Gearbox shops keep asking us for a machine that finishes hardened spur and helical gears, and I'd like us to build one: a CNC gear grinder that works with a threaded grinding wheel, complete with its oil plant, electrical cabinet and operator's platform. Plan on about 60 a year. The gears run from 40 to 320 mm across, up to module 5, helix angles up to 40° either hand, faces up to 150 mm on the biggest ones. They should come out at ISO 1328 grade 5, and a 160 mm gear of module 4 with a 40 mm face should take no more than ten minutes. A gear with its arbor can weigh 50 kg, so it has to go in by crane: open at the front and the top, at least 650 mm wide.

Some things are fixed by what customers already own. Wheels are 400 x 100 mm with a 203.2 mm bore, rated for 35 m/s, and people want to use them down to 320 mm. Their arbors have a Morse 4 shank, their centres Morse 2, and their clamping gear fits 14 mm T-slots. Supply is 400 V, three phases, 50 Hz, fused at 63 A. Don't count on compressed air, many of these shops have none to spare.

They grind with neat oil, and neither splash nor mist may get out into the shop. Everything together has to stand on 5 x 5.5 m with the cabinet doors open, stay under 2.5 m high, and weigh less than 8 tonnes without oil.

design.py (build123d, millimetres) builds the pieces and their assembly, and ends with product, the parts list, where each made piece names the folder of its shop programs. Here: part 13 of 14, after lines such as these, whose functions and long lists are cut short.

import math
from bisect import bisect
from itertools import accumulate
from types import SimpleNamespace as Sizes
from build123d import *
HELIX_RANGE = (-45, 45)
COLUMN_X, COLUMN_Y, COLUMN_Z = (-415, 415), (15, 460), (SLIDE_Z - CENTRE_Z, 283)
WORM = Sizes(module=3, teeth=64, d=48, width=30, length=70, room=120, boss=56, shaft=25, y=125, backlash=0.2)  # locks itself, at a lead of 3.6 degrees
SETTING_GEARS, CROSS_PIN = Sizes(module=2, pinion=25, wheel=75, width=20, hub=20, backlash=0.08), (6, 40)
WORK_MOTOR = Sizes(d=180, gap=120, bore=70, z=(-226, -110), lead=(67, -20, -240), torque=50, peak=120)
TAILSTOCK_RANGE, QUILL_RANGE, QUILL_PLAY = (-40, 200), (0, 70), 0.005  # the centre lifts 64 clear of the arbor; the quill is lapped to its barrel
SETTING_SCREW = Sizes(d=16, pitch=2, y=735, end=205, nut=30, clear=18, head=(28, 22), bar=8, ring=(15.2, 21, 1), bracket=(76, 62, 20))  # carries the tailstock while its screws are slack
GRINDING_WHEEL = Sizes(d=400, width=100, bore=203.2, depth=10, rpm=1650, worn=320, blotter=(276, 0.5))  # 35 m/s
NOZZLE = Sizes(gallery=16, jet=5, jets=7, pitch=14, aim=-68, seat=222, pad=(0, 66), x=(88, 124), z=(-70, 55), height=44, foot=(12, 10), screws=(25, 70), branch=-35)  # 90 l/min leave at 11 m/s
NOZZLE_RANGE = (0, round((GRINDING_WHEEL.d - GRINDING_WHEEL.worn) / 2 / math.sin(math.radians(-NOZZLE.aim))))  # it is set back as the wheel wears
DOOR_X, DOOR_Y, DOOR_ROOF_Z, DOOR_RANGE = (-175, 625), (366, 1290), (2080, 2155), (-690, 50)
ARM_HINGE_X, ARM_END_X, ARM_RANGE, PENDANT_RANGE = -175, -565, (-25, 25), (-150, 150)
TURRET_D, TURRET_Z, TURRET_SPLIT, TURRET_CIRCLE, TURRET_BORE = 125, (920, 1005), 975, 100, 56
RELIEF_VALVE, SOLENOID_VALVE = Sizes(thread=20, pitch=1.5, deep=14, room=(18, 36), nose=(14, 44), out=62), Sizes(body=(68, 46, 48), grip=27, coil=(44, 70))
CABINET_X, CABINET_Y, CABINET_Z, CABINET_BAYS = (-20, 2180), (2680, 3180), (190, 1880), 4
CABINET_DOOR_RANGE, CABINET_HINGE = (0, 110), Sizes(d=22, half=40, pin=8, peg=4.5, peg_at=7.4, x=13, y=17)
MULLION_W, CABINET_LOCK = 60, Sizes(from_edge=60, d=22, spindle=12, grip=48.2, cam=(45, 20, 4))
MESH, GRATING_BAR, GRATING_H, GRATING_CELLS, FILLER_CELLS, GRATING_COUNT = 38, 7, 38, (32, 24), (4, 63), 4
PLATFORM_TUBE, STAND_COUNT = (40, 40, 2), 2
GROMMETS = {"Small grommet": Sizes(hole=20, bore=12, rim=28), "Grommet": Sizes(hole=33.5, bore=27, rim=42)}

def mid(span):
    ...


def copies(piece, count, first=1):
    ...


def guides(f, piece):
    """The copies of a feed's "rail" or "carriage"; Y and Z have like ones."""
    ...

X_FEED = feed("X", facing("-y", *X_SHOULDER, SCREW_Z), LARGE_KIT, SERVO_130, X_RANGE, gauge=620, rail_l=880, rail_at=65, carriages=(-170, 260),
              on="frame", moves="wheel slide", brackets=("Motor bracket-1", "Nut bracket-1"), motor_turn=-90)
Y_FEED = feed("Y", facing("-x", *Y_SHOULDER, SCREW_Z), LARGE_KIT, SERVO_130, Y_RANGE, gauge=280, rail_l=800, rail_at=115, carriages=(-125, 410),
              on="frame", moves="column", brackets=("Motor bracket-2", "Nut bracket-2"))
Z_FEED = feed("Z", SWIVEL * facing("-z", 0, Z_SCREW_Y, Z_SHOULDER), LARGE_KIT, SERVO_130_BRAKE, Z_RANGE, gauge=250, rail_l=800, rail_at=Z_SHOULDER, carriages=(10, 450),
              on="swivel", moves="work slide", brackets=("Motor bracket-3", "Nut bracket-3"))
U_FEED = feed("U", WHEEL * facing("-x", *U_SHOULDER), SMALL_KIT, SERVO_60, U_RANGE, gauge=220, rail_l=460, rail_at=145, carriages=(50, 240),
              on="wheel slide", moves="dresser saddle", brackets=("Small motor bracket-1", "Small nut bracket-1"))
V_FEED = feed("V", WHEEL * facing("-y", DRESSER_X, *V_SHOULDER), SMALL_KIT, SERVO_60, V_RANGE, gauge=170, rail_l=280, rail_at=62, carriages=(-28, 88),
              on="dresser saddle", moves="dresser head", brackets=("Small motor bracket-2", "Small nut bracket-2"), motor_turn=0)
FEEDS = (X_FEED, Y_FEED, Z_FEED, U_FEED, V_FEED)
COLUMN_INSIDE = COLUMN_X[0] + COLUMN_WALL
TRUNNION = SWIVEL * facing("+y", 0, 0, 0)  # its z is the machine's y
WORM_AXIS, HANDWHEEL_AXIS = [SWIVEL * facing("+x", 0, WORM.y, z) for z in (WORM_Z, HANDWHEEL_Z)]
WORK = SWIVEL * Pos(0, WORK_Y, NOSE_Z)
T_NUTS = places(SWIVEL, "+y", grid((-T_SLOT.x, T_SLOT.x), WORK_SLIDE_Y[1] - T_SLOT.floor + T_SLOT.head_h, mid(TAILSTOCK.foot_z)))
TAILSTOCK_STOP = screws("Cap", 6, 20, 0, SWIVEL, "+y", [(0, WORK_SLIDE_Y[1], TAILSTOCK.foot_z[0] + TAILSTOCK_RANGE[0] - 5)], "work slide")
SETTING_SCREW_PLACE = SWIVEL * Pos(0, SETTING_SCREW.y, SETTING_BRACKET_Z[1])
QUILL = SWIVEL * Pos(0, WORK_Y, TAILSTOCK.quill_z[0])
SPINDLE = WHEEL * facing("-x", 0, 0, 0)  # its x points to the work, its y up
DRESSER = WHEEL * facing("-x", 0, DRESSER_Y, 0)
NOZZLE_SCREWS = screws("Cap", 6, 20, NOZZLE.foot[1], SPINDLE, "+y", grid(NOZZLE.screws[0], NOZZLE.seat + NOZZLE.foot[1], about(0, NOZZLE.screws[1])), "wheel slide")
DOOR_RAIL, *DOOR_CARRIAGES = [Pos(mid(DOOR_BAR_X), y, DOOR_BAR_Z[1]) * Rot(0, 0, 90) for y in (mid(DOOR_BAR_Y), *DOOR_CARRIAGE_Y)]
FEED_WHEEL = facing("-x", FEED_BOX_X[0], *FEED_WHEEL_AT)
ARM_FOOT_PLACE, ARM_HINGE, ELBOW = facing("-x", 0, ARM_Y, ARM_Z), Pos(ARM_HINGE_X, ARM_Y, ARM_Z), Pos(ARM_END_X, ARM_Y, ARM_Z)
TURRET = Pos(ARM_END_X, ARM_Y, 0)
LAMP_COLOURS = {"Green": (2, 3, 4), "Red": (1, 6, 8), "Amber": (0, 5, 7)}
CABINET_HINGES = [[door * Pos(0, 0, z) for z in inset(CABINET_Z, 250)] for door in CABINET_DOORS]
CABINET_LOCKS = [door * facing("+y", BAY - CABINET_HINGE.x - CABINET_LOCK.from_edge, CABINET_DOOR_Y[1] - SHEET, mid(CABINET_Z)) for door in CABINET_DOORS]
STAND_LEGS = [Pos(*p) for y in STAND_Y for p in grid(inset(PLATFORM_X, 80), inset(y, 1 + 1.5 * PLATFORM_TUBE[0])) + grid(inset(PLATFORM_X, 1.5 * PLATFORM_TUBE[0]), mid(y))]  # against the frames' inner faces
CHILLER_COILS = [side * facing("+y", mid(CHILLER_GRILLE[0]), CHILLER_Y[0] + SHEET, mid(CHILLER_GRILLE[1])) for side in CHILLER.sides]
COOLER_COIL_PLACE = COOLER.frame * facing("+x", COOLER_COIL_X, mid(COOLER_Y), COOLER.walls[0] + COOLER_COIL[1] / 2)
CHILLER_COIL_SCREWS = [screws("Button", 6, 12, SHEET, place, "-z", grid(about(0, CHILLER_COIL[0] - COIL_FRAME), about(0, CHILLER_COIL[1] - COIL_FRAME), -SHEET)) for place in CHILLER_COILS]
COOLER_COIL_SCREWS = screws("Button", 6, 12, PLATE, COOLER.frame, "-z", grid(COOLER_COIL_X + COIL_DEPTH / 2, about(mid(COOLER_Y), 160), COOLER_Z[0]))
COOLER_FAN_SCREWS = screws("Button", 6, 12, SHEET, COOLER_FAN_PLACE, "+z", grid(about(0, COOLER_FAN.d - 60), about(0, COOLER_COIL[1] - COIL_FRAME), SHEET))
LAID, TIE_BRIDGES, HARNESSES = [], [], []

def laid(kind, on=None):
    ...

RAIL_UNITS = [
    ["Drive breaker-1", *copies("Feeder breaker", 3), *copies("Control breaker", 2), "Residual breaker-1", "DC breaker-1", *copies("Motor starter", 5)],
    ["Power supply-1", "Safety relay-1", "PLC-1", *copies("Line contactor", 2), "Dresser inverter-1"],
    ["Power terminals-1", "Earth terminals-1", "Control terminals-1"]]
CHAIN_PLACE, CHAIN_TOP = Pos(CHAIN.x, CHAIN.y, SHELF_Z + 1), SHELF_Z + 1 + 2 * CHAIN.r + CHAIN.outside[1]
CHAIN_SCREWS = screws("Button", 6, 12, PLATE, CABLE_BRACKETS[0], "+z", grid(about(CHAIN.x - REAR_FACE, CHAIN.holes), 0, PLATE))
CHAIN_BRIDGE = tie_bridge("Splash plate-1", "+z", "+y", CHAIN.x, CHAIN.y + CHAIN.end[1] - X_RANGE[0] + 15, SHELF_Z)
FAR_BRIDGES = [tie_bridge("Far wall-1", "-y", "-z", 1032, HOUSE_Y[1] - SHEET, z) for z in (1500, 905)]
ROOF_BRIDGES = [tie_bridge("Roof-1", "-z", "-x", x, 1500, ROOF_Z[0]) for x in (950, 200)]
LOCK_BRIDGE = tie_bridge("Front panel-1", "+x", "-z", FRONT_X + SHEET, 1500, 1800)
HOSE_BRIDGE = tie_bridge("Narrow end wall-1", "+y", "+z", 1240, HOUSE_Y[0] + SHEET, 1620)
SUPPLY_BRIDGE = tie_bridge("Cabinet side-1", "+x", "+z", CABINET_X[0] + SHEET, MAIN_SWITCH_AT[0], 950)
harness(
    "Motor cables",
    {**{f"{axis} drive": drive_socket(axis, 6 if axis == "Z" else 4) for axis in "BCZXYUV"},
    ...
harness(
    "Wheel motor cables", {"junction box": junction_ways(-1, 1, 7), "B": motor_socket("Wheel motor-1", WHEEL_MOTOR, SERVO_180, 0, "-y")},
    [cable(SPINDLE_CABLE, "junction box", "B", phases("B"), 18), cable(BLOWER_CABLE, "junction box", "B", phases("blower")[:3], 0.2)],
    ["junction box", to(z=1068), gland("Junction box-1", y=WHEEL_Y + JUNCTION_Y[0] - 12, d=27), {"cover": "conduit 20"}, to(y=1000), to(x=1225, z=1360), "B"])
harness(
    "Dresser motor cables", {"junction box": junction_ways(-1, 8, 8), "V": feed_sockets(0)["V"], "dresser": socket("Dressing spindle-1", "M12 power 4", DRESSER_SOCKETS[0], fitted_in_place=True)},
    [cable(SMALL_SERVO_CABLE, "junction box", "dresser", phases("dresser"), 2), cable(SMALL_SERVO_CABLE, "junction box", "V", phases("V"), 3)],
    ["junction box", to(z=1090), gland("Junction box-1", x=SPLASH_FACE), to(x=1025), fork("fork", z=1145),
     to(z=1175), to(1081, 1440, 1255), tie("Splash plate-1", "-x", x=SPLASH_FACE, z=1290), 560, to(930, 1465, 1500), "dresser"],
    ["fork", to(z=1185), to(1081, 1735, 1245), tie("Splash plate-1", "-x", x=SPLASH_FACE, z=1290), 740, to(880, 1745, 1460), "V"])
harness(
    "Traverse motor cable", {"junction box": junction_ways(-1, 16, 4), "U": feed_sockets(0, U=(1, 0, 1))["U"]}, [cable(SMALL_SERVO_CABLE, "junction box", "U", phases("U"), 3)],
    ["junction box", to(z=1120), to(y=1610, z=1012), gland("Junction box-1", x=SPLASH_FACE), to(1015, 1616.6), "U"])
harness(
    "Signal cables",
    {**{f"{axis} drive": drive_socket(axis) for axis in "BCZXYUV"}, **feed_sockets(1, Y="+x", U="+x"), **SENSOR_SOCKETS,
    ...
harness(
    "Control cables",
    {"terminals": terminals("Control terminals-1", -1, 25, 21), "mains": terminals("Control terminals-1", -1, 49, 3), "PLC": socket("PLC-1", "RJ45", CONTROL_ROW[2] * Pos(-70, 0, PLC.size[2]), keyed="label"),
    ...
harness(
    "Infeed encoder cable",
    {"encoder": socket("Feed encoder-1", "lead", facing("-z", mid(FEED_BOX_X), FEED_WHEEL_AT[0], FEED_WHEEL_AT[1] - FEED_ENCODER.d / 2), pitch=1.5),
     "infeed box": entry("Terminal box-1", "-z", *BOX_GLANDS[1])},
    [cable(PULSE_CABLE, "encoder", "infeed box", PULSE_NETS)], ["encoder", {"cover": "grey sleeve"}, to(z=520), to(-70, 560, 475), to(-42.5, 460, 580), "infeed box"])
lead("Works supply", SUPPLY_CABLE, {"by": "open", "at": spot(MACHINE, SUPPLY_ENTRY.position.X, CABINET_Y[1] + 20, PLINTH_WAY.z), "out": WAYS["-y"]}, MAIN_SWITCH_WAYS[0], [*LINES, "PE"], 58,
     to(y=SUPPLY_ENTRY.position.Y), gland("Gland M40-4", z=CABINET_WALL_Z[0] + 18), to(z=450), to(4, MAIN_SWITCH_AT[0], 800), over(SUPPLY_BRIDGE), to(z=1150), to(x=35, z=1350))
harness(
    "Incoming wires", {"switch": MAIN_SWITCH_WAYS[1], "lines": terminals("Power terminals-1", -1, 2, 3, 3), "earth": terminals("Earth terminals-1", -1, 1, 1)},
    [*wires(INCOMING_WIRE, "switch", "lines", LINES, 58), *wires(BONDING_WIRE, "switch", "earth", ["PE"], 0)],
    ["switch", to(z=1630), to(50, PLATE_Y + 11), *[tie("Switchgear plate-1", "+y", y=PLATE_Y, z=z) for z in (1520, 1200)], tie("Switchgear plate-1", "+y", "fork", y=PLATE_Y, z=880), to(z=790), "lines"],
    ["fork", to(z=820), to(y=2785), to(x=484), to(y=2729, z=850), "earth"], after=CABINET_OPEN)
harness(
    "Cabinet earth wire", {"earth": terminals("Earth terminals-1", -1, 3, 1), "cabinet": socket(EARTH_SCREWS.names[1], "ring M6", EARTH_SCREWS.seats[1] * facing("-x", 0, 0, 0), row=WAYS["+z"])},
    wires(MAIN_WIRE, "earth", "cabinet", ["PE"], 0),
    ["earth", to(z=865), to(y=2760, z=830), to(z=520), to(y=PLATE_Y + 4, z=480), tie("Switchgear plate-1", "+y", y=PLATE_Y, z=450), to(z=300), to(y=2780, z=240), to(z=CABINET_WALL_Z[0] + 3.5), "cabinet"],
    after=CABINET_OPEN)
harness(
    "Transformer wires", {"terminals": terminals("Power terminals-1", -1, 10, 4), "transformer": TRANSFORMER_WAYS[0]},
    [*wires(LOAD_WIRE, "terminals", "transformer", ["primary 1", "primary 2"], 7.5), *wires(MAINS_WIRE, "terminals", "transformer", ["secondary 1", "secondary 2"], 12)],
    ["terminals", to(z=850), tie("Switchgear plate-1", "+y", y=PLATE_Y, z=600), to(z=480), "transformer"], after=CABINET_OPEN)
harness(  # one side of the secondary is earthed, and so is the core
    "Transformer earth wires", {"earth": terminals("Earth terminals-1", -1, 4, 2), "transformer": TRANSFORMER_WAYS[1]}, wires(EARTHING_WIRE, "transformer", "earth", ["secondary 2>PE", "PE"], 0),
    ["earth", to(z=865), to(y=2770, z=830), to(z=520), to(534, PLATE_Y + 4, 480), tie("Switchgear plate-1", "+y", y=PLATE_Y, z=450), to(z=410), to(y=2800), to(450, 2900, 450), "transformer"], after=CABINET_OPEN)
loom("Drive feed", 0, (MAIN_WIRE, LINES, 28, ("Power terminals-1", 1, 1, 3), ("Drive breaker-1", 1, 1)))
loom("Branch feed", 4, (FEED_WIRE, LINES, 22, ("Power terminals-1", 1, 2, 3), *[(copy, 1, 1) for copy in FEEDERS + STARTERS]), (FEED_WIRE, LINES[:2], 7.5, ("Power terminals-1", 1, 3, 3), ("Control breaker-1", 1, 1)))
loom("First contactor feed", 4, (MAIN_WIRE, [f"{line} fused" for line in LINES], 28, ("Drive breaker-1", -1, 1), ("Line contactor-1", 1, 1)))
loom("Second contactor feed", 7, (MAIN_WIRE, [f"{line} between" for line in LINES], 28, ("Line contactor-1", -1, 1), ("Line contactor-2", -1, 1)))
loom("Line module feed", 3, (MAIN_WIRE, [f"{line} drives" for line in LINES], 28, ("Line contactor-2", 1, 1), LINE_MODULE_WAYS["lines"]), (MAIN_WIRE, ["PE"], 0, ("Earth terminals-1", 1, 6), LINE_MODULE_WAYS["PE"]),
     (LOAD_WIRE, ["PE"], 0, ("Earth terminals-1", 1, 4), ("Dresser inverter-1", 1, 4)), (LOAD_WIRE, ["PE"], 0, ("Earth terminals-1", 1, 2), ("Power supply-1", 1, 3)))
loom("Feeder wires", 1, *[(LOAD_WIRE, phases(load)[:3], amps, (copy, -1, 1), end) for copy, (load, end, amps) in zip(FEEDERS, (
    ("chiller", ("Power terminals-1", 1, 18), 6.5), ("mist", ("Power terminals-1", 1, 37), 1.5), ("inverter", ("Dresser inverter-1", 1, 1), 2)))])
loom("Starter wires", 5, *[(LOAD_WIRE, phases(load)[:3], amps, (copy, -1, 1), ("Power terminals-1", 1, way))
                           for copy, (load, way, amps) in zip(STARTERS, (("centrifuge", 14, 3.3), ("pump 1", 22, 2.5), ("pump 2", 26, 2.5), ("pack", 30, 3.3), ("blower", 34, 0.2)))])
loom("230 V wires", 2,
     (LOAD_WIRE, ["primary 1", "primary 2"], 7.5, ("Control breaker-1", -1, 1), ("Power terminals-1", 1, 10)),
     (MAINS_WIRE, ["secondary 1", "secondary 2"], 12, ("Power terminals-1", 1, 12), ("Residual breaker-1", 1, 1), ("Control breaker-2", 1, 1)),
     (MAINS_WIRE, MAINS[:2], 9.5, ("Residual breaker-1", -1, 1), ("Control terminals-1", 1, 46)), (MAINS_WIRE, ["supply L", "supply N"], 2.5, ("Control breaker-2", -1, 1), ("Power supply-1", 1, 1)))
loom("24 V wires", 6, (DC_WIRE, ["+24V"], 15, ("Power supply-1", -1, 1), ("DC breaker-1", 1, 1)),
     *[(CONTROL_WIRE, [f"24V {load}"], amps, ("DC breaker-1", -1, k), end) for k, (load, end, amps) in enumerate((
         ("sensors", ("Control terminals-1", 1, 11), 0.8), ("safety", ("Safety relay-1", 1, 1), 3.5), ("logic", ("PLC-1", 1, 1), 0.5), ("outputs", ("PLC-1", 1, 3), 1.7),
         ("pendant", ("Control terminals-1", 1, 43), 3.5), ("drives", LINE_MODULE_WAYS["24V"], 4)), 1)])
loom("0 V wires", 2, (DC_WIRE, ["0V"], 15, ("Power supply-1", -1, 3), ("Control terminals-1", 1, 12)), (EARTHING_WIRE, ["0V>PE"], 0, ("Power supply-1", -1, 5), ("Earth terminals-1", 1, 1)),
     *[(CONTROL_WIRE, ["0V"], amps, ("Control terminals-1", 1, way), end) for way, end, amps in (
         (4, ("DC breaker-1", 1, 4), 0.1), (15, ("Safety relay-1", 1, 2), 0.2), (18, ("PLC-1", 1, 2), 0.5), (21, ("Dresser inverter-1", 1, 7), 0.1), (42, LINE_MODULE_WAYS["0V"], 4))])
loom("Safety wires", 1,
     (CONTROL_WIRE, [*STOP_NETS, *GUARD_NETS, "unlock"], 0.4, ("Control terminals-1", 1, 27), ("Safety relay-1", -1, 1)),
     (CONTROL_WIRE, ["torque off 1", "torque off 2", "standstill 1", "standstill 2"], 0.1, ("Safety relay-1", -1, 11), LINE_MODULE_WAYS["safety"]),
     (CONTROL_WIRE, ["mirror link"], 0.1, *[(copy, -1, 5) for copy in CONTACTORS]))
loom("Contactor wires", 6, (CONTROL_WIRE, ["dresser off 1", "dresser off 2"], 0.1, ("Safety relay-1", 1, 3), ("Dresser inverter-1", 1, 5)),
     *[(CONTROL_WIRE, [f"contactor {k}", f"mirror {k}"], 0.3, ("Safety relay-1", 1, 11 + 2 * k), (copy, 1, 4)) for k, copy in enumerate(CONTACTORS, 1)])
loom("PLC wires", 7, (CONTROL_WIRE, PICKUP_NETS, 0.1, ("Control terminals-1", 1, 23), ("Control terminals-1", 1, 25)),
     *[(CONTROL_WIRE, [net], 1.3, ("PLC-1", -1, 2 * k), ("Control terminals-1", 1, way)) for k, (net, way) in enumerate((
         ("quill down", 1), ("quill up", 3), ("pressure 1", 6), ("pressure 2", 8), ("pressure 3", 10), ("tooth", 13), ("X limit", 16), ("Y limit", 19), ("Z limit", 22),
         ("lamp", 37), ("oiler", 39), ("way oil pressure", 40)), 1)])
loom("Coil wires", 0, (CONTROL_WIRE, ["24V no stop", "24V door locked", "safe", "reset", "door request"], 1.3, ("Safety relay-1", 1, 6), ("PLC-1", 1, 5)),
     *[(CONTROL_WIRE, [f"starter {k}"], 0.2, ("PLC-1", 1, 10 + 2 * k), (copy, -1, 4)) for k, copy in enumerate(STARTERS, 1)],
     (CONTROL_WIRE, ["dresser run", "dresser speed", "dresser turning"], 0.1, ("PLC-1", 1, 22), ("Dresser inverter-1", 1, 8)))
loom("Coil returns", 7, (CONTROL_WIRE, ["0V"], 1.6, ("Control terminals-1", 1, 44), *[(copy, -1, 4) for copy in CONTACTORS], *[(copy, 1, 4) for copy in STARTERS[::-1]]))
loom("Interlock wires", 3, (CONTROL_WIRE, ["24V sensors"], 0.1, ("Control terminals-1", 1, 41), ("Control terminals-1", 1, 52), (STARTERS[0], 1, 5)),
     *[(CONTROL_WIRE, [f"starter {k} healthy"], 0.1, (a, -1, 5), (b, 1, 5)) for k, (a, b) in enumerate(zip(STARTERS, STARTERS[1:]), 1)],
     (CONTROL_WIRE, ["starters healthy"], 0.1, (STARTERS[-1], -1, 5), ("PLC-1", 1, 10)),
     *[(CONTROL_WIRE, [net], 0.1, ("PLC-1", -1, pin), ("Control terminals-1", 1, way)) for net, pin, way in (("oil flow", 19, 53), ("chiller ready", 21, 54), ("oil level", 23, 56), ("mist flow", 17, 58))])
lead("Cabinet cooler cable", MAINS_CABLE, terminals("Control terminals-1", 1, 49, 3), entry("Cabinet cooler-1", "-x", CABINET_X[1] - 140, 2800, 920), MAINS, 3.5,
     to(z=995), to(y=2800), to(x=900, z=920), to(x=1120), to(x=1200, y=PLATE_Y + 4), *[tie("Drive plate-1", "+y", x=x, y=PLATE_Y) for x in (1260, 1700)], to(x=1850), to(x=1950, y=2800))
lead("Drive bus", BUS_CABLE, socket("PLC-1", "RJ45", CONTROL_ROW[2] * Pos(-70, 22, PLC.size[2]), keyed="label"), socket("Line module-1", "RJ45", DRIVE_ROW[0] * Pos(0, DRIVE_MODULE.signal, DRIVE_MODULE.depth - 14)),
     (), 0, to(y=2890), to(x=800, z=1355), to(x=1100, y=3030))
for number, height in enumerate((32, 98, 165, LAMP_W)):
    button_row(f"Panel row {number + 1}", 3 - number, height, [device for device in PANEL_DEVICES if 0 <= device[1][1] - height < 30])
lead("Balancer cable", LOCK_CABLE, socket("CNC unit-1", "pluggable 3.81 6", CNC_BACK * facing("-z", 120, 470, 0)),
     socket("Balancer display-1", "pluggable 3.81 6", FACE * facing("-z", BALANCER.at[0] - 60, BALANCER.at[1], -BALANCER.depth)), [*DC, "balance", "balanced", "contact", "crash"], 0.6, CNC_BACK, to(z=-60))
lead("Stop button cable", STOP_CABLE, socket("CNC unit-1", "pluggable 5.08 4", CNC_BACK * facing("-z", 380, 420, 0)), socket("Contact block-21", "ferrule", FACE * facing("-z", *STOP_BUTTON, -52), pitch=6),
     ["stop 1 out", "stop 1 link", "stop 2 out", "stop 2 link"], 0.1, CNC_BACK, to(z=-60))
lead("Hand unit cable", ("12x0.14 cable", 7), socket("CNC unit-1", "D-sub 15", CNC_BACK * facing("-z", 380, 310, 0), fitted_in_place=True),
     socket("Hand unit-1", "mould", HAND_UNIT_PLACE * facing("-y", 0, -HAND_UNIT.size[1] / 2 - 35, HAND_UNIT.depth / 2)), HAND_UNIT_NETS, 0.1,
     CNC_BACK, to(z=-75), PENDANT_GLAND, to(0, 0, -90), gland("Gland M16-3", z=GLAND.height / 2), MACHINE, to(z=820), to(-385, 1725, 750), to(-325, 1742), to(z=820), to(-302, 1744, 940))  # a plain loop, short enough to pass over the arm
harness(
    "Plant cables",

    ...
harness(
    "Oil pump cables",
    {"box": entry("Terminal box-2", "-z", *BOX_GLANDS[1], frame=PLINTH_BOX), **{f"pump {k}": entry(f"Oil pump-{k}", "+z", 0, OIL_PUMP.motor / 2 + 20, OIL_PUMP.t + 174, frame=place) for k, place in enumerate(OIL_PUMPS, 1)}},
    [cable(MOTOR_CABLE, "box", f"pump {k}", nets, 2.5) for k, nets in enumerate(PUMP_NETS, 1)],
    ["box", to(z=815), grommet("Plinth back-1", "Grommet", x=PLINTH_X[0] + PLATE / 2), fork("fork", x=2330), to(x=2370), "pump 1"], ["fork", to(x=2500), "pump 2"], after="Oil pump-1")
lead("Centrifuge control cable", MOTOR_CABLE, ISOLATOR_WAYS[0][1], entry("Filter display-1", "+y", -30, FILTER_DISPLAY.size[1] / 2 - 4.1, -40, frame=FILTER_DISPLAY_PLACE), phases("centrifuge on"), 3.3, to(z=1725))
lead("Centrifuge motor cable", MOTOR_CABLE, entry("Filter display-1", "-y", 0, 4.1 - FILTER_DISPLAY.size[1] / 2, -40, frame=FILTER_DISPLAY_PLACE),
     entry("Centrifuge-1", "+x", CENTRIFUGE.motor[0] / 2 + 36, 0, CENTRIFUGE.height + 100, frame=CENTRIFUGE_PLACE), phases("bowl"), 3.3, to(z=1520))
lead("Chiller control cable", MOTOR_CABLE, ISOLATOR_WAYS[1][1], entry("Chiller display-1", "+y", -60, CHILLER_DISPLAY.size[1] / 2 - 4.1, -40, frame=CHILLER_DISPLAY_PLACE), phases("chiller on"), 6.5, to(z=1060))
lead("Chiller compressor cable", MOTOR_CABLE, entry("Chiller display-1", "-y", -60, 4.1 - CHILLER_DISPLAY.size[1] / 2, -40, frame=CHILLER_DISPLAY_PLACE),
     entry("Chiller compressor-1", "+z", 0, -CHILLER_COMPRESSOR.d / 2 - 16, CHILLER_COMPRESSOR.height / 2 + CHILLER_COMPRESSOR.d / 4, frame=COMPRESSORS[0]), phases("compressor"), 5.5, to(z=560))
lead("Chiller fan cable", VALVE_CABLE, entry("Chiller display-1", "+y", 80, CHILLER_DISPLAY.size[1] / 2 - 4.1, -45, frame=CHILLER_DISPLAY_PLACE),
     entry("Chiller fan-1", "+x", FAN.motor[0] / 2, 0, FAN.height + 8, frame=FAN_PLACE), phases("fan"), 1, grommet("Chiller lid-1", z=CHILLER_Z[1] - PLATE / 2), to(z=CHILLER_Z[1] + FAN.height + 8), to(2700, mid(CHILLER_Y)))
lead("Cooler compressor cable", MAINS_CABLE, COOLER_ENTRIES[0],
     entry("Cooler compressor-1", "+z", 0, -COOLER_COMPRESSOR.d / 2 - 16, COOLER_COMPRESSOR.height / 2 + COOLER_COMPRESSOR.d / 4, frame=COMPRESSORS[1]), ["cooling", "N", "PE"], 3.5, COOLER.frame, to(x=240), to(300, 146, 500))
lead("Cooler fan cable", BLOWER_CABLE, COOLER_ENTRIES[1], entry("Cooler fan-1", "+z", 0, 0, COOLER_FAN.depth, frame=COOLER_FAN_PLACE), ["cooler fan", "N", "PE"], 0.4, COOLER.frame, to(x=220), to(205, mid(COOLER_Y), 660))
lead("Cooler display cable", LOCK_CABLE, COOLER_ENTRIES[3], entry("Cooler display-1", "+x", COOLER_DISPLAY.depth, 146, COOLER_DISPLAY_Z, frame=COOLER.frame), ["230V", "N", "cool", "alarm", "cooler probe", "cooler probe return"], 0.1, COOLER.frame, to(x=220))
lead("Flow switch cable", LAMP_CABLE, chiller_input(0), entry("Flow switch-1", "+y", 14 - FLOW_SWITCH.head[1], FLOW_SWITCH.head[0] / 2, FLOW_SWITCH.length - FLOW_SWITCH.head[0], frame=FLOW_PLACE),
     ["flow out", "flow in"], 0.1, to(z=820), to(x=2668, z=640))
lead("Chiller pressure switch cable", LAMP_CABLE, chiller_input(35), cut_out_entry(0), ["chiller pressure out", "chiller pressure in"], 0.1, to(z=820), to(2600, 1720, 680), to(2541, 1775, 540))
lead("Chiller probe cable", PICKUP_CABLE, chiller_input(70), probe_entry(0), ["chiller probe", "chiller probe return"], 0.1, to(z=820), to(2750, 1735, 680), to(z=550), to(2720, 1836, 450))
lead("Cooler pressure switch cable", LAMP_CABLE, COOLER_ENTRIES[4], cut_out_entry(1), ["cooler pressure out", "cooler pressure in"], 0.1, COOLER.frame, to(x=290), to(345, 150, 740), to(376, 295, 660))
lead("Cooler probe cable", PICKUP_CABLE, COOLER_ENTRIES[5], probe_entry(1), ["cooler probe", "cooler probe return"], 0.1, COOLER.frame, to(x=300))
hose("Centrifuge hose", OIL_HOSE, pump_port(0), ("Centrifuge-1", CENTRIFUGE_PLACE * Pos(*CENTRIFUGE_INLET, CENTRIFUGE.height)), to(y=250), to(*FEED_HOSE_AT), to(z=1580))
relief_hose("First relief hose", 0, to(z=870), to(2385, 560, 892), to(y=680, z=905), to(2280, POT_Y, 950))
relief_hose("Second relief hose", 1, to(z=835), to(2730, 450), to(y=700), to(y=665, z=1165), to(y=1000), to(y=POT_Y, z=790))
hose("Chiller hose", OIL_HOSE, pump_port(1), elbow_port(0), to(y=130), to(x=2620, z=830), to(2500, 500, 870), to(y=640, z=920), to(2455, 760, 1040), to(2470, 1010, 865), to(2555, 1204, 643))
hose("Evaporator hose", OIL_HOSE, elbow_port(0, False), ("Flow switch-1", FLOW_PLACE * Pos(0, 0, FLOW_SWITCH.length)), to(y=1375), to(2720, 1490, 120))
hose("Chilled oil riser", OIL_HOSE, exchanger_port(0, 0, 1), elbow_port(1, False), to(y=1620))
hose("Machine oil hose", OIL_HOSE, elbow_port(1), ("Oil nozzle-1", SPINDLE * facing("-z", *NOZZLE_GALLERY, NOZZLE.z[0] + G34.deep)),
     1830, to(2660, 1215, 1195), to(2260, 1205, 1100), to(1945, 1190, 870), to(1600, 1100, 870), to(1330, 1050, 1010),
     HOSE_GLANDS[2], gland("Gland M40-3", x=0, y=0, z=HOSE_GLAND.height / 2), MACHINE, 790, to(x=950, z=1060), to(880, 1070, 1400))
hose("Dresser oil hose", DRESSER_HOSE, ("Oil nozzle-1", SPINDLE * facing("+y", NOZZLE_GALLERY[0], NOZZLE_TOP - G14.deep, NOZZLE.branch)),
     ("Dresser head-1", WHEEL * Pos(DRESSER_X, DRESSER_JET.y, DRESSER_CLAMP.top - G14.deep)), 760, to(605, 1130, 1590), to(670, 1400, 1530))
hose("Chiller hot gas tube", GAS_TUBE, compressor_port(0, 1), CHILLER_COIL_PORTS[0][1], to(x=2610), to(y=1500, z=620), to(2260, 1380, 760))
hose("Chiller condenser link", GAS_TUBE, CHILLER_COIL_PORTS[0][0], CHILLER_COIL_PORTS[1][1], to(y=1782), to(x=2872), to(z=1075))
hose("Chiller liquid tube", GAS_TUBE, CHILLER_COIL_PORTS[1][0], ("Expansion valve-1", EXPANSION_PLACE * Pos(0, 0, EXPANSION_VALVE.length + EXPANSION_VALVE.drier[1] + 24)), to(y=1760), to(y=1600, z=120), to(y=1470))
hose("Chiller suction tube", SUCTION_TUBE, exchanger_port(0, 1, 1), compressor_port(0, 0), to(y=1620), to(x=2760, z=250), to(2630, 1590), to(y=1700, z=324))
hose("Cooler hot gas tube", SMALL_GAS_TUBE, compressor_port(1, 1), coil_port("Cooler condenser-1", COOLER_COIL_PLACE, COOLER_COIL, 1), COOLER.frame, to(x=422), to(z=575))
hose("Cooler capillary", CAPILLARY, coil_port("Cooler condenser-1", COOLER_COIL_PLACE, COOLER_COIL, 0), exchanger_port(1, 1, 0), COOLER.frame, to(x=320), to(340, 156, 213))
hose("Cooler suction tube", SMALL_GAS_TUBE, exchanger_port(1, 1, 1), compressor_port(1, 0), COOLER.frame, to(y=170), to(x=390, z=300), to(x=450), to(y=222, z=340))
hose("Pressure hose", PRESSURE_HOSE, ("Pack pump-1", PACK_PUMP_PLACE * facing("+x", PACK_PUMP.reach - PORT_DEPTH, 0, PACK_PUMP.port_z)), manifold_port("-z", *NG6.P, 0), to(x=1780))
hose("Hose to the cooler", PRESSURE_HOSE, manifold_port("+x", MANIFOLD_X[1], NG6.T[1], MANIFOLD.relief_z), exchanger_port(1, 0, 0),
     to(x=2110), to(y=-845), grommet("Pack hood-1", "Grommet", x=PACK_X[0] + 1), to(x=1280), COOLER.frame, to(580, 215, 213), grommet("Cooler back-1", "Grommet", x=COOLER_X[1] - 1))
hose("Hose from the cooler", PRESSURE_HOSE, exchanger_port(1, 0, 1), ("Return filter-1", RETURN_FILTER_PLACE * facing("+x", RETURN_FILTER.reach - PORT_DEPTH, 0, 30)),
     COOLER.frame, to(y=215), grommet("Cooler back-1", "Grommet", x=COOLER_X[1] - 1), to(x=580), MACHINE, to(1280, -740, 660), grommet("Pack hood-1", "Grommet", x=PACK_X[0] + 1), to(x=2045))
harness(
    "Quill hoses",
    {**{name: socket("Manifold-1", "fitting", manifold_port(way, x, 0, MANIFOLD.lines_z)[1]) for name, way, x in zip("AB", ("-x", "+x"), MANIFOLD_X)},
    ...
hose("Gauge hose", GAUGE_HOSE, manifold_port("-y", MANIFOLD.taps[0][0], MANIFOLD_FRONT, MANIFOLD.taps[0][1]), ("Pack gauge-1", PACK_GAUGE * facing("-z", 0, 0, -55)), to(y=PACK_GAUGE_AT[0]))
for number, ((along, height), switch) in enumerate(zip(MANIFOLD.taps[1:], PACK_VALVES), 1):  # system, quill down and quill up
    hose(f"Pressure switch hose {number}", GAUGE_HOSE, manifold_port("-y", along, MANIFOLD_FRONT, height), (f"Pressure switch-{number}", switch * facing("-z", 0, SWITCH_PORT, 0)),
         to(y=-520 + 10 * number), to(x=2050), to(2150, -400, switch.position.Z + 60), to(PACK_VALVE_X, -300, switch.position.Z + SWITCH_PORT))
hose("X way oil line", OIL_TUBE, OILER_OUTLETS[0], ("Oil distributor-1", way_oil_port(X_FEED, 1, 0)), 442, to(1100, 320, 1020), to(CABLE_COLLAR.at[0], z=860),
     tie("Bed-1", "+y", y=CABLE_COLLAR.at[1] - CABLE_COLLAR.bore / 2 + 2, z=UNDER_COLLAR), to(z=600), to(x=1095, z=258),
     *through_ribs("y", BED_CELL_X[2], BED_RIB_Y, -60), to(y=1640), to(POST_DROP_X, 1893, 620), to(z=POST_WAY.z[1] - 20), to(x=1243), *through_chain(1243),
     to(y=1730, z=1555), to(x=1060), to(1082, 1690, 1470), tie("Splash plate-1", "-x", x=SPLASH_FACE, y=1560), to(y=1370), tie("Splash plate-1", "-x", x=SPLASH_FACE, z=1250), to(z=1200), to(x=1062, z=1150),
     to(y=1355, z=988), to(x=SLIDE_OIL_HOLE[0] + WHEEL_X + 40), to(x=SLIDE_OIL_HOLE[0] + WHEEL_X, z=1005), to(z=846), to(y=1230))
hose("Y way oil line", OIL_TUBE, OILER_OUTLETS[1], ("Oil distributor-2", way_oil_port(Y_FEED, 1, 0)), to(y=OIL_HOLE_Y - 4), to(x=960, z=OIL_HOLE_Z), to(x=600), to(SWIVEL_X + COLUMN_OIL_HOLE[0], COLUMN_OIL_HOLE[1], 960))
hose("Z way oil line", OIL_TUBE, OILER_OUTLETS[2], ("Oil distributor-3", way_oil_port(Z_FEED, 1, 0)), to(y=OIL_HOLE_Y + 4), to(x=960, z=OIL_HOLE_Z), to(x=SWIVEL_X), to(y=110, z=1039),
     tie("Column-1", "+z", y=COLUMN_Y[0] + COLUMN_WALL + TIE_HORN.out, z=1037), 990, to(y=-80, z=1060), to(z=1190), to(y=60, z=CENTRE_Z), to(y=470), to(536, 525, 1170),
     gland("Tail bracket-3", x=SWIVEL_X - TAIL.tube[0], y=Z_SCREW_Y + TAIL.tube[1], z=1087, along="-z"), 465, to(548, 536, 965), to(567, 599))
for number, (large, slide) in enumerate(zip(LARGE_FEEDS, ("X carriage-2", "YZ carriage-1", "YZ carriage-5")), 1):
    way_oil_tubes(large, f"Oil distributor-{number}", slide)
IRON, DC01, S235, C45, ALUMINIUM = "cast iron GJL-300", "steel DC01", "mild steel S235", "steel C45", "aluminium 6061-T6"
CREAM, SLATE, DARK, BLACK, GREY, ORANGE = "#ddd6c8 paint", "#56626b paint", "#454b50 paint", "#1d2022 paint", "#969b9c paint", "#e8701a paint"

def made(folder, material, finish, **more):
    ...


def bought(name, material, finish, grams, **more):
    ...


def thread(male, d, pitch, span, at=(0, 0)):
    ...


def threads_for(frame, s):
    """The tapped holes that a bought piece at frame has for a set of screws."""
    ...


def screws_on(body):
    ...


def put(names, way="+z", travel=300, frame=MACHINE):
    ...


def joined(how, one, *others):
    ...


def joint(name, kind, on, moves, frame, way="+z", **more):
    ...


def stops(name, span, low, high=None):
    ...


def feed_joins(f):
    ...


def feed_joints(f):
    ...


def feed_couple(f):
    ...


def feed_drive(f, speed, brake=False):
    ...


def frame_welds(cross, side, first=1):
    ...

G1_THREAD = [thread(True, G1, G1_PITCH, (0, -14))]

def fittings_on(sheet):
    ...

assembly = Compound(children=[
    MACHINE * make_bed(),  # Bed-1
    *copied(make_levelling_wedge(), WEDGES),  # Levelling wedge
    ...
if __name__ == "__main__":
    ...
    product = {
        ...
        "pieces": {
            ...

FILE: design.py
            "Relief valve": bought("relief valve cartridge M20 x 1.5, 25 L/min, set to 30 bar", "steel", "zinc steel", 170, threads=[thread(True, RELIEF_VALVE.thread, RELIEF_VALVE.pitch, (0, 3 - RELIEF_VALVE.deep))]),
            "Quill valve": bought("solenoid valve NG6, 4/2 with detent, 24 V 30 W", "cast iron", DARK, 1950),
            "Breather": bought("filler breather G1, 10 micron, with dipstick", "PA66", "black plastic", 110, threads=G1_THREAD),
            "Drag chain": bought("drag chain 35 x 75 inside, R 100, 10 links, end brackets with M6 inserts and a tie comb", "PA6-GF30", "black plastic", 1100, threads=threads_for(CHAIN_PLACE, CHAIN_SCREWS)),
            "Cable bracket": made("cable_bracket", DC01, CREAM),
            "Tie bridge": made("tie_bridge", DC01, CREAM),
            "Small grommet": bought("open grommet for a 20 mm hole in 2 to 3 mm sheet, bore 12", "rubber NBR", "black rubber", 3),
            "Grommet": bought("open grommet for a 33.5 mm hole in 2 to 3 mm sheet, bore 27", "rubber NBR", "black rubber", 6),
            "Floor duct": made("floor_duct", DC01, DARK),
            "Hose elbow": bought("hose elbow G1 for 25 mm hose", "brass", "nickel", 330, threads=G1_THREAD),
            "Cooler box": bought("compressor starter box 230 V with relay, capacitor and fuse", "ABS", "grey plastic", 650),
            "Door sweep": bought("door sweep, L section 53 x 17, NBR", "rubber NBR", "black rubber", 230),
            "Cabinet seal": bought("door edge seal 7 x 11, EPDM foam, joined to a frame", "EPDM foam", "black rubber", 80),
            "Expansion valve": bought("thermostatic expansion valve with filter drier, 9 kW, for 12 mm tube", "brass", "brass", 520),
            "Chiller condenser": bought("finned condenser coil 598 x 575 x 44, 6 kW", "aluminium and copper", "#2b2426 paint", 9000, threads=threads_for(CHILLER_COILS[0], CHILLER_COIL_SCREWS[0])),
            "Cooler condenser": bought("finned condenser coil 345 x 469 x 44, 3 kW", "aluminium and copper", "#2b2426 paint", 4200,
                                       threads=threads_for(COOLER_COIL_PLACE, COOLER_COIL_SCREWS) + threads_for(COOLER_COIL_PLACE, COOLER_FAN_SCREWS)),
            "Cap screw M8x30": {"bought": "ISO4762 M8x30"},
            "Cap screw M10x35": {"bought": "ISO4762 M10x35"},
            "Cap screw M6x25": {"bought": "ISO4762 M6x25"},
            "Cap screw M5x16": {"bought": "ISO4762 M5x16"},
            "Cap screw M6x20": {"bought": "ISO4762 M6x20"},
            "Button screw M5x8": {"bought": "ISO7380 M5x8"},
            "Button screw M6x12": {"bought": "ISO7380 M6x12"},
            "Cap screw M12x45": {"bought": "ISO4762 M12x45"},
            "Tapping screw 4.2x13": {"bought": "TAPPING 4.2x13"},
            "Cap screw M5x35": {"bought": "ISO4762 M5x35"},
            "Set screw M6x16": {"bought": "ISO4026 M6x16"},
        },
        "bodies": {
            "frame": ["Bed-1"],
            "wheel slide": [*fittings_on("Splash plate-1"), "Gland M40-3", "Gland nut M40-1", *copies("X carriage", 4), "Nut bracket-1", "X ball nut-1", *copies("U rail", 2), "Small motor bracket-1", "Dresser feed support-1",
                "Dresser feed motor-1", "Wheel slide-1", "Wheel head-1", "Nose cap-2", *copies("Front bearing outer", 2, 3),
                *copies("Rear bearing outer", 2, 3), "Wheel motor-1", "Wheel guard-1", "Wheel guard cover-1",
                "Splash plate-1", "Front splash cheek-1", "Rear splash cheek-1", "Motor shutter-1", "Bracket plug-1", "Cap O-ring-2", "Junction box-1", "Junction lid-1", "Oil distributor-1", "Way cover frame-1", "Nose seal-2",
                *copies("Dowel", 2, 3), "Coupling lid-1", *screws_on("wheel slide")],
            "X screw": ["X ball screw-1", "Feed support rings-1", "Feed lock nut-1", "Feed coupling-1", "Feed motor shaft-1", "Tail bearing inner-1"],
            "column": [*guides(Y_FEED, "carriage"), "Nut bracket-2", "Y ball nut-1", "Column-1", "Column lid-1", "Way skirt-1", "Drip skirt-1", "Chart plate-1",
                "Cap flange-1", "Cap shell-1", "Cap end-1", "Front swivel bush-1", "Rear swivel bush-1", "Large pin-3", "Worm shaft plug-1",
                *copies("Swivel clamp", 2), *copies("Clamp bolt", 2), "Oiler shelf-1", "Way oiler pump-1", "Way oiler bowl-1",
                *copies("Column wing", 2), *copies("Clamp nut", 2), "Oil distributor-2", *screws_on("column")],
            "Y screw": ["Y ball screw-1", "Feed support rings-2", "Feed lock nut-2", "Feed coupling-2", "Feed motor shaft-2", "Tail bearing inner-2"],
            "swivel": [*guides(Z_FEED, "rail"), "Motor bracket-3", "Feed support-3", "Z motor-1", "Swivel-1", "Trunnion-1", "Trunnion nut-1", "Worm wheel-1",
                "Tail bracket-3", "Tail bearing outer-3", "Overtravel sensor-3", "Helix scale-1", "Stroke cover-1", "Stroke cover tray-1", *screws_on("swivel")],
            "work slide": [*guides(Z_FEED, "carriage"), "Nut bracket-3", "Z ball nut-1", "Work slide-1", "Work head-1", "Nose cap-1",
                *copies("Front bearing outer", 2), *copies("Rear bearing outer", 2), "Work head cover-1", "Work motor stator-1", "Work encoder-1",
                "Encoder cap-1", "Cap O-ring-3", "Gland M16-2", "Sensor holder-1", "Tooth sensor-1", "Set screw M6x16-4", "Setting screw bracket-1",
                "Oil distributor-3", *copies("Way shield", 2), "Gland M16-1", "Nose seal-1", "Cap O-ring-1", *copies("Dowel", 2), *screws_on("work slide")],
            "Z screw": ["Z ball screw-1", "Feed support rings-3", "Feed lock nut-3", "Feed coupling-3", "Z motor shaft-1", "Tail bearing inner-3"],
            "dresser saddle": [*copies("U carriage", 4), "Small nut bracket-1", "U ball nut-1", *copies("V rail", 2), "Small motor bracket-2", "Dresser feed support-2",
                "Dresser feed motor-2", "Dresser saddle-1", *copies("Saddle apron", 2), "Bracket plug-2", *screws_on("dresser saddle")],
            "U screw": ["U ball screw-1", "Dresser feed support rings-1", "Dresser feed lock nut-1", "Dresser feed coupling-1", "Dresser feed motor shaft-1"],
            "dresser head": [*copies("V carriage", 4), "Small nut bracket-2", "V ball nut-1", "Dresser head-1", "Dressing spindle-1", "Dresser jet-1", "Dresser visor-1",
                *screws_on("dresser head")],
            "V screw": ["V ball screw-1", "Dresser feed support rings-2", "Dresser feed lock nut-2", "Dresser feed coupling-2", "Dresser feed motor shaft-2"],
            "swivel worm": ["Swivel worm-1", "Worm shaft-1", "Setting wheel-1", *copies("Cross pin", 2)],
            "swivel handwheel": ["Setting pinion-1", "Cross pin-3", "Setting shaft-1", "Handwheel-1", "Handwheel washer-1", *screws_on("swivel handwheel")],
            "work spindle": ["Work spindle-1", *copies("Front bearing inner", 2), *copies("Rear bearing inner", 2), "Front lock nut-1", "Work motor rotor-1",
                "Work encoder hub-1", "Work flinger-1", "Arbor key-1", "Arbor-1", "Work gear-1", "Arbor washer-1", "Arbor nut-1", "Rear lock nut-2", *screws_on("work spindle")],
            "tailstock": ["Tailstock-1", *copies("T-nut", 2), "Quill cylinder-1", "Quill wiper-1", *screws_on("tailstock")],
            "quill": ["Quill-1", "Live centre-1", "Quill rod-1"],
            "setting screw": ["Setting screw-1", "Retaining ring-1"],
            "nozzle": ["Oil nozzle-1"],
            "wheel spindle": ["Wheel spindle-1", *copies("Front bearing inner", 2, 3), *copies("Rear bearing inner", 2, 3), "Front lock nut-2",
                "Rear lock nut-1", "Wheel coupling-1", "Wheel motor shaft-1", "Wheel hub-1", "Wheel flange-1", "Arbor washer-2", "Arbor nut-2", "Wheel flinger-1", "Grinding wheel-1",
                *copies("Balancing weight", 3), *copies("Set screw M6x16", 3), *screws_on("wheel spindle")],
            "dressing disc": ["Dressing shaft-1", "Dressing disc-1", "Arbor nut-3"],
            "door": ["Edge rib-2", "Door sweep-1", *copies("Door carriage", 2), "Door leaf-1", "Door roof-1", "Door end-1", "Window pane-1", "Window trim-1",
                "Door handle-1", "Door tongue-1", *copies("Rod bracket", 2), "Door rod-1", *screws_on("door")],
            "infeed handwheel": ["Feed shaft-1", "Feed dial-1", "Handwheel-2", "Handwheel washer-2", "Feed encoder hub-1", *screws_on("infeed handwheel")],
            "pendant arm": ["Arm fork-1", *copies("Large pin", 2), "Dowel-5", "Arm tube-1", "Arm elbow-1", "Arm riser-1", "Swivel coupling-1",
                *screws_on("pendant arm")],
            "pendant": ["Gland M16-3", "Swivel coupling top-1", *copies("Pendant side", 2), "Pendant top-1", "Pendant floor-1", *copies("Pendant corner", 4),
                "Pendant back-1", *copies("Pendant handle", 2), "Button panel-1", "Top panel-1", "Load meter-1",
                "Balancer display-1", "CNC unit-1", "CNC keys-1", "CNC screen-1",
                *copies("CNC side strip", 2), *copies("Red button", 4), *copies("Green button", 6),
                *copies("Yellow button", 3), *copies("Selector", 6), "Key switch-1", "Emergency stop-1", *copies("Contact block", 21),
                *copies("Green lamp", 3), *copies("Red lamp", 3), *copies("Amber lamp", 3), "Hand unit-1",
                *screws_on("pendant")],
            **{f"cabinet door {k}": [f"Cabinet door-{k}", f"Cabinet seal-{k}", *copies("Hinge socket half", 2, 2 * k - 1), f"Cabinet lock-{k}", f"Cabinet lock nut-{k}"] for k in range(1, CABINET_BAYS + 1)},
            **{f"cabinet lock {k}": [f"Cabinet lock cam-{k}"] for k in range(1, CABINET_BAYS + 1)},
        },
        "joins": [
            *[[b.copy, b.on, "weld"] for b in TIE_BRIDGES], *joined("weld", "Rear wall-1", "Lintel-1", *copies("Cable bracket", 2)),
            *joined("weld", "Splash plate-1", "Front splash cheek-1", "Rear splash cheek-1", "Motor shutter-1"), ["Motor shutter-1", "Front splash cheek-1", "weld"],
            ["Drain plug-3", "Low tank end-1", "weld"], *joined("weld", "Tank top-1", *copies("Suction pipe", 2)),
            ["Refrigerant switch-1", "Chiller compressor-1", "solder"], ["Refrigerant switch-2", "Cooler compressor-1", "solder"],
            *[[f"{piece}-{k}", mark.on, "snap"] for piece in GROMMETS for k, mark in enumerate(laid(piece), 1)],
            *[["Bed-1", wedge, "rests"] for wedge in copies("Levelling wedge", 6)],
            *[join for f in FEEDS for join in feed_joins(f)],
            ["Drain pipe-1", "Drain flange-1", "weld"],
            *joined("glue", "Way cover-1", "Way cover plate-1", "Way cover frame-1"),
            *joined("glue", "Rear way cover-1", "Rear cover plate-1", "Wheel slide-1"), *joined("glue", "Stroke cover-1", "Stroke cover tray-1", "Work slide-1"),
            *[[f"Bracket plug-{k}", f"Small motor bracket-{k}", "press"] for k in (1, 2)], ["Work flinger-1", "Work spindle-1", "press"], ["Wheel flinger-1", "Wheel spindle-1", "press"],
            *[join for k, side in enumerate(("Front", "Rear"), 1) for join in joined("glue", f"{side} column cover-1", f"Wall jamb-{k}", f"Column wing-{k}")],
            *joined("press", "Column-1", "Front swivel bush-1", "Rear swivel bush-1", "Large pin-3", "Worm shaft plug-1"),
            *joined("weld", "Cap shell-1", "Cap flange-1", "Cap end-1"),
            *joined("press", "Cross pin-1", "Setting wheel-1", "Worm shaft-1"), *joined("press", "Cross pin-2", "Swivel worm-1", "Worm shaft-1"),
            *joined("press", "Cross pin-3", "Setting pinion-1", "Setting shaft-1"),
            *joined("press", "Work spindle-1", "Work motor rotor-1", *copies("Front bearing inner", 2), *copies("Rear bearing inner", 2)),
            ["Retaining ring-1", "Setting screw-1", "snap"], ["Work motor stator-1", "Work head-1", "press"], ["Work encoder hub-1", "Work spindle-1", "clamp"], ["Live centre-1", "Quill-1", "press"],
            *joined("press", "Wheel spindle-1", "Wheel hub-1", *copies("Front bearing inner", 2, 3), *copies("Rear bearing inner", 2, 3)),
            ["Wheel coupling-1", "Wheel spindle-1", "clamp"], ["Wheel coupling-1", "Wheel motor shaft-1", "clamp"], ["Dresser head-1", "Dressing spindle-1", "clamp"],
            *[[f"Nose seal-{k}", f"Nose cap-{k}", "press"] for k in (1, 2)], ["Quill wiper-1", "Tailstock-1", "press"],
            *joined("press", "Work slide-1", *copies("Dowel", 2)), *joined("press", "Wheel slide-1", *copies("Dowel", 2, 3)),
            *frame_welds("Rear roof cross tube", "Rear roof side tube"), *frame_welds("Front roof cross tube", "Front roof side tube"),
            ["Front roof side tube-2", "Rear roof side tube-1", "weld"], ["Roof duct-1", "Roof-1", "weld"], ["Bridge flange-1", "Cable bridge-1", "weld"], ["Bridge seal-1", "Bridge flange-1", "snap"],
            *joined("weld", "Front panel-1", "Front cheek-1", "Edge rib-1"), *joined("weld", "Post-1", "Post foot-1", "Post cap-1"),
            *joined("weld", "Rear wall-1", "Mist duct wall-1", *copies("Mist duct lid", 2), *copies("Mist strap", 2)), *joined("weld", "Mist duct wall-1", *copies("Mist duct lid", 2)),
            *[[f"Mist arm-{k}", other, "weld"] for k in (1, 2) for other in (f"Mist strap-{k}", "Drip tray-1")],
            *joined("weld", "Door leaf-1", "Door roof-1", "Door end-1", "Edge rib-2"), *joined("weld", "Door roof-1", "Door end-1", *copies("Rod bracket", 2)),
            *joined("glue", "Door leaf-1", "Window pane-1", "Window trim-1", "Door sweep-1"), ["Feed encoder hub-1", "Feed shaft-1", "clamp"],
            *joined("press", "Arm fork-1", *copies("Large pin", 2), "Dowel-5"),
            *[[f"Pendant corner-{k}", other, "weld"] for k in (1, 2, 3, 4) for other in (f"Pendant side-{2 if k < 3 else 1}", "Pendant top-1" if k in (2, 3) else "Pendant floor-1")],
            *joined("snap", "Button panel-1", "Load meter-1", *[lamp for shade in LAMP_COLOURS for lamp in copies(f"{shade} lamp", 3)]),
            ["Balancer display-1", "Top panel-1", "snap"], ["Hand unit-1", "Pendant side-1", "magnet"],
            *[weld for name in ("Filter", "Chiller") for weld in joined("weld", f"{name} floor-1", *copies(f"{name} side", 2), f"{name} front-1", f"{name} back-1")],
            *joined("weld", "Cooler floor-1", "Cooler front-1", "Cooler back-1", *copies("Cooler skid", 2)), *joined("weld", "Chiller floor-1", *copies("Chiller skid", 2)),
            ["Expansion valve-1", "Chiller exchanger-1", "solder"], ["Rating plate-1", "Cooler cover-1", "glue"],
            *[weld for k in range(4) for weld in joined("weld", f"Lifting lug-{k + 1}", f"Chiller side-{k % 2 + 1}", ("Chiller back-1", "Chiller front-1")[k // 2])],
            *joined("weld", "Filter floor-1", *copies("Centrifuge bearer", 2)), ["Drain plug-1", "Tank-1", "weld"], ["Drain plug-2", "Pack tank-1", "weld"],
            ["Cooler display-1", "Cooler front-1", "snap"], ["Filter display-1", "Filter control cover-1", "snap"], ["Chiller display-1", "Chiller control cover-1", "snap"],
            *joined("weld", "Tank-1", *copies("Tank skid", 3), "Low tank end-1", "High tank end-1", "Tank baffle-1", "Tank top-1"),
            *joined("weld", "Tank top-1", "Low tank end-1", "High tank end-1", *copies("Plinth wall", 2), "Plinth hose wall-1", "Plinth back-1"), *[[f"Pot bridge-{k}", f"Pot lid-{k}", "weld"] for k in (1, 2)],
            *joined("weld", "Pack tank-1", *copies("Pack skid", 2), *copies("Pack tank end", 2), "Pack lid-1"), *joined("weld", "Pack hood-1", "Pack hood end-1", "Pack valve wall-1"),
            *joined("weld", "Cabinet floor-1", *copies("Long cabinet plinth", 2), *copies("Short cabinet plinth", 2)), *joined("weld", "Cabinet roof-1", "Cabinet top box-1", "Cabinet hood-1"),
            *joined("weld", "Cabinet floor-1", *copies("Cabinet back", 4), "Cabinet side-1", "Cabinet cooler side-1", *copies("Cabinet mullion", 3)), ["Edge rib-3", "Cabinet cooler side-1", "weld"],
            *joined("snap", "Switchgear plate-1", *copies("Wire duct", 4)), *joined("snap", "Drive plate-1", "Wire duct-5"),
            *[snap for k, units in enumerate(RAIL_UNITS) for snap in joined("snap", f"DIN rail-{k + 1}", *units)],
            *[[f"Hinge pin half-{k + 1}", ["Cabinet side-1", *copies("Cabinet mullion", 3)][k // 2], "weld"] for k in range(2 * CABINET_BAYS)],
            *[[f"Hinge socket half-{k + 1}", f"Cabinet door-{k // 2 + 1}", "weld"] for k in range(2 * CABINET_BAYS)],
            *[[f"Cabinet seal-{k + 1}", f"Cabinet door-{k + 1}", "glue"] for k in range(CABINET_BAYS)],
            *[[nut, [*copies("Cooler skid", 2), *copies("Pack skid", 2)][k // 2], "weld"] for k, nut in enumerate(copies("Nut M12", 8))],
            *[weld for k in range(STAND_COUNT) for weld in frame_welds("Stand cross tube", "Stand side tube", 2 * k + 1)],
            *[[f"Stand leg-{k + 1}", f"Stand {'cross' if k % 6 < 4 else 'side'} tube-{k // 6 * 2 + k % 2 + 1}", "weld"] for k in range(len(STAND_LEGS))],
            *[[f"Grating-{k + 1}", tube, "rests"] for k in range(GRATING_COUNT) for tube in (f"Stand cross tube-{k + 1}", *copies("Stand side tube", 2, k // 2 * 2 + 1))],
            *joined("weld", "Filler tray-1", *copies("Stand leg", 5, 13)), ["Filler grating-1", "Filler tray-1", "rests"],
        ],
        "joints": [
            *feed_joints(X_FEED), *feed_joints(Y_FEED),
            joint("helix swivel", "hinge", "column", "swivel", TRUNNION * Pos(0, 0, mid(COLUMN_Y)), range=HELIX_RANGE, holds_by=["Swivel clamp-1", "Swivel-1"]),
            joint("swivel worm", "hinge", "column", "swivel worm", WORM_AXIS),
            joint("swivel handwheel", "hinge", "column", "swivel handwheel", HANDWHEEL_AXIS * Pos(0, 0, COLUMN_INSIDE)),
            *feed_joints(Z_FEED),
            joint("C axis", "hinge", "work slide", "work spindle", WORK),
            joint("tailstock", "slide", "work slide", "tailstock", T_NUTS[0], "+y", range=TAILSTOCK_RANGE, holds_by=["T-nut-1", "Work slide-1"], after={"quill": QUILL_RANGE[1]}),
            joint("quill", "slide", "tailstock", "quill", QUILL, range=QUILL_RANGE),
            joint("setting screw", "hinge", "work slide", "setting screw", SETTING_SCREW_PLACE),
            joint("nozzle", "slide", "wheel slide", "nozzle", SPINDLE * Pos(NOZZLE.screws[0], NOZZLE.seat), "-x", range=NOZZLE_RANGE, holds_by=[NOZZLE_SCREWS.names[0], "Oil nozzle-1"]),
            joint("B axis", "hinge", "wheel slide", "wheel spindle", SPINDLE),
            *feed_joints(U_FEED), *feed_joints(V_FEED),
            joint("dressing spindle", "hinge", "dresser head", "dressing disc", DRESSER),
            joint("door", "slide", "frame", "door", DOOR_CARRIAGES[0], "+x", range=DOOR_RANGE),
            joint("infeed handwheel", "hinge", "frame", "infeed handwheel", FEED_WHEEL),
            joint("pendant arm", "hinge", "frame", "pendant arm", ARM_HINGE, range=ARM_RANGE),
            joint("pendant", "hinge", "pendant arm", "pendant", TURRET * Pos(0, 0, TURRET_SPLIT), range=PENDANT_RANGE, holds_by=["Swivel coupling-1", "Swivel coupling top-1"]),
            *[joint(f"cabinet door {k}", "hinge", "frame", f"cabinet door {k}", hinges[0], range=CABINET_DOOR_RANGE, lifts_off=True) for k, hinges in enumerate(CABINET_HINGES, 1)],
            *[joint(f"cabinet lock {k}", "hinge", f"cabinet door {k}", f"cabinet lock {k}", lock * Pos(0, 0, -CABINET_LOCK.grip / 2), holds_by=[f"Cabinet lock-{k}", f"Cabinet lock cam-{k}"])
              for k, lock in enumerate(CABINET_LOCKS, 1)],
        ],
        "stops": [
            *stops("helix swivel", HELIX_RANGE, ["Swivel-1", "Large pin-3"]),
            *stops("tailstock", TAILSTOCK_RANGE, ["Tailstock-1", *TAILSTOCK_STOP.names], ["Tailstock-1", "Setting screw bracket-1"]),
            *stops("nozzle", NOZZLE_RANGE, ["Oil nozzle-1", NOZZLE_SCREWS.names[0]]),
            *stops("door", DOOR_RANGE, ["Rod bracket-2", "Rod guide-1"], ["Door roof-1", "Front roof cross tube-1"]),
            *stops("pendant arm", ARM_RANGE, ["Dowel-5", "Arm bracket-1"]), *stops("pendant", PENDANT_RANGE, ["Swivel coupling top-1", "Swivel coupling-1"]),
            *[stop for k in range(CABINET_BAYS) for stop in stops(f"cabinet door {k + 1}", CABINET_DOOR_RANGE, [f"Hinge socket half-{2 * k + 1}", f"Hinge pin half-{2 * k + 1}"])],
        ],
        "couples": [
            *[feed_couple(f) for f in FEEDS],
            {"follows": "setting screw", "drive": "tailstock", "ratio": -360 / SETTING_SCREW.pitch, "between": ["Setting screw-1", "Tailstock-1"]},
            {"follows": "swivel worm", "drive": "helix swivel", "ratio": -WORM.teeth, "between": ["Swivel worm-1", "Worm wheel-1"]},
            {"follows": "swivel handwheel", "drive": "swivel worm", "ratio": -SETTING_GEARS.wheel / SETTING_GEARS.pinion, "between": ["Setting pinion-1", "Setting wheel-1"]},
        ],
        "slings": [["Way cover-1", "frame", "wheel slide"], ["Rear way cover-1", "frame", "wheel slide"], ["Stroke cover-1", "swivel", "work slide"],
                   ["Front column cover-1", "frame", "column"], ["Rear column cover-1", "frame", "column"]],
        "drives": [
            feed_drive(X_FEED, 100), feed_drive(Y_FEED, 50), feed_drive(Z_FEED, 60, brake=True), feed_drive(U_FEED, 100), feed_drive(V_FEED, 20),
            {"joint": "C axis", "by": ["Work motor stator-1", "Work motor rotor-1"], "rated": WORK_MOTOR.torque, "peak": WORK_MOTOR.peak, "speed": 1800, "brake": False},
            {"joint": "quill", "by": ["Quill cylinder-1", "Quill rod-1"], "rated": 1640, "peak": 2400, "speed": 40, "brake": False},
            {"joint": "B axis", "by": ["Wheel motor-1", "Wheel motor shaft-1"], "rated": 43, "peak": 130, "speed": 6 * GRINDING_WHEEL.rpm, "brake": False},
            {"joint": "dressing spindle", "by": ["Dressing spindle-1", "Dressing shaft-1"], "rated": 1.19, "peak": 2.4, "speed": 36000, "brake": False},
        ],

        # Supplies: 400 V, 3 phases, fused at 63 A in the works (58 A with all at full load); 230 V 13 A from a transformer; 24 V 20 A. N and 0 V are earthed.
        # Servo drives, each with a power and an encoder cable over the bridge: B 7.5 kW 18 A (4 x 6 mm2), C 1.6 kW 8 A and Z 3 kW 9 A with
        # its 24 V brake (2.5 mm2), X and Y 1.5 kW 5 A (4 x 1.5), U and V 0.4 kW 3 A, dressing spindle 0.75 kW 2 A (4 x 0.75).
        # Starters, 4 x 1.5 mm2: centrifuge 1.5 kW, two grinding oil pumps 1.1 kW, hydraulic pump 1.5 kW, wheel motor blower 0.06 kW.
        # Feeder breakers, 1.5 mm2: chiller 3.5 kW, mist collector 0.55 kW, the dressing spindle's inverter.
        # Control breakers: the transformer and the 24 V supply. Residual breaker: oil cooler 0.8 kW, cabinet cooler 0.7 kW and service socket.
        # On 24 V, each on a channel of the DC breaker: safety relay, PLC, work lamp and way oiler, sensors, pendant, drives and brake.
        # Either stop button takes the torque from all drives, drops both line contactors, and takes the 24 V from the PLC's outputs for starters and quill valve.
        # The open door does the same to the drives, the quill valve and the nozzle's pump; the safety relay unlocks it only when the drives report standstill.
        "harnesses": HARNESSES,
        "order": [
            {"put": copies("Levelling wedge", 6)}, put("Bed-1"),
            put(copies("Lifting pin", 2), "-y"), put(copies("Lifting pin", 2, 3), "+y"),
            put(["Small bed cover-1", "Upper bed cover-1", "Lower bed cover-1"], "-y"), put(["Name plate-1", "Service socket-1", "Side bed cover-1"], "-x"),
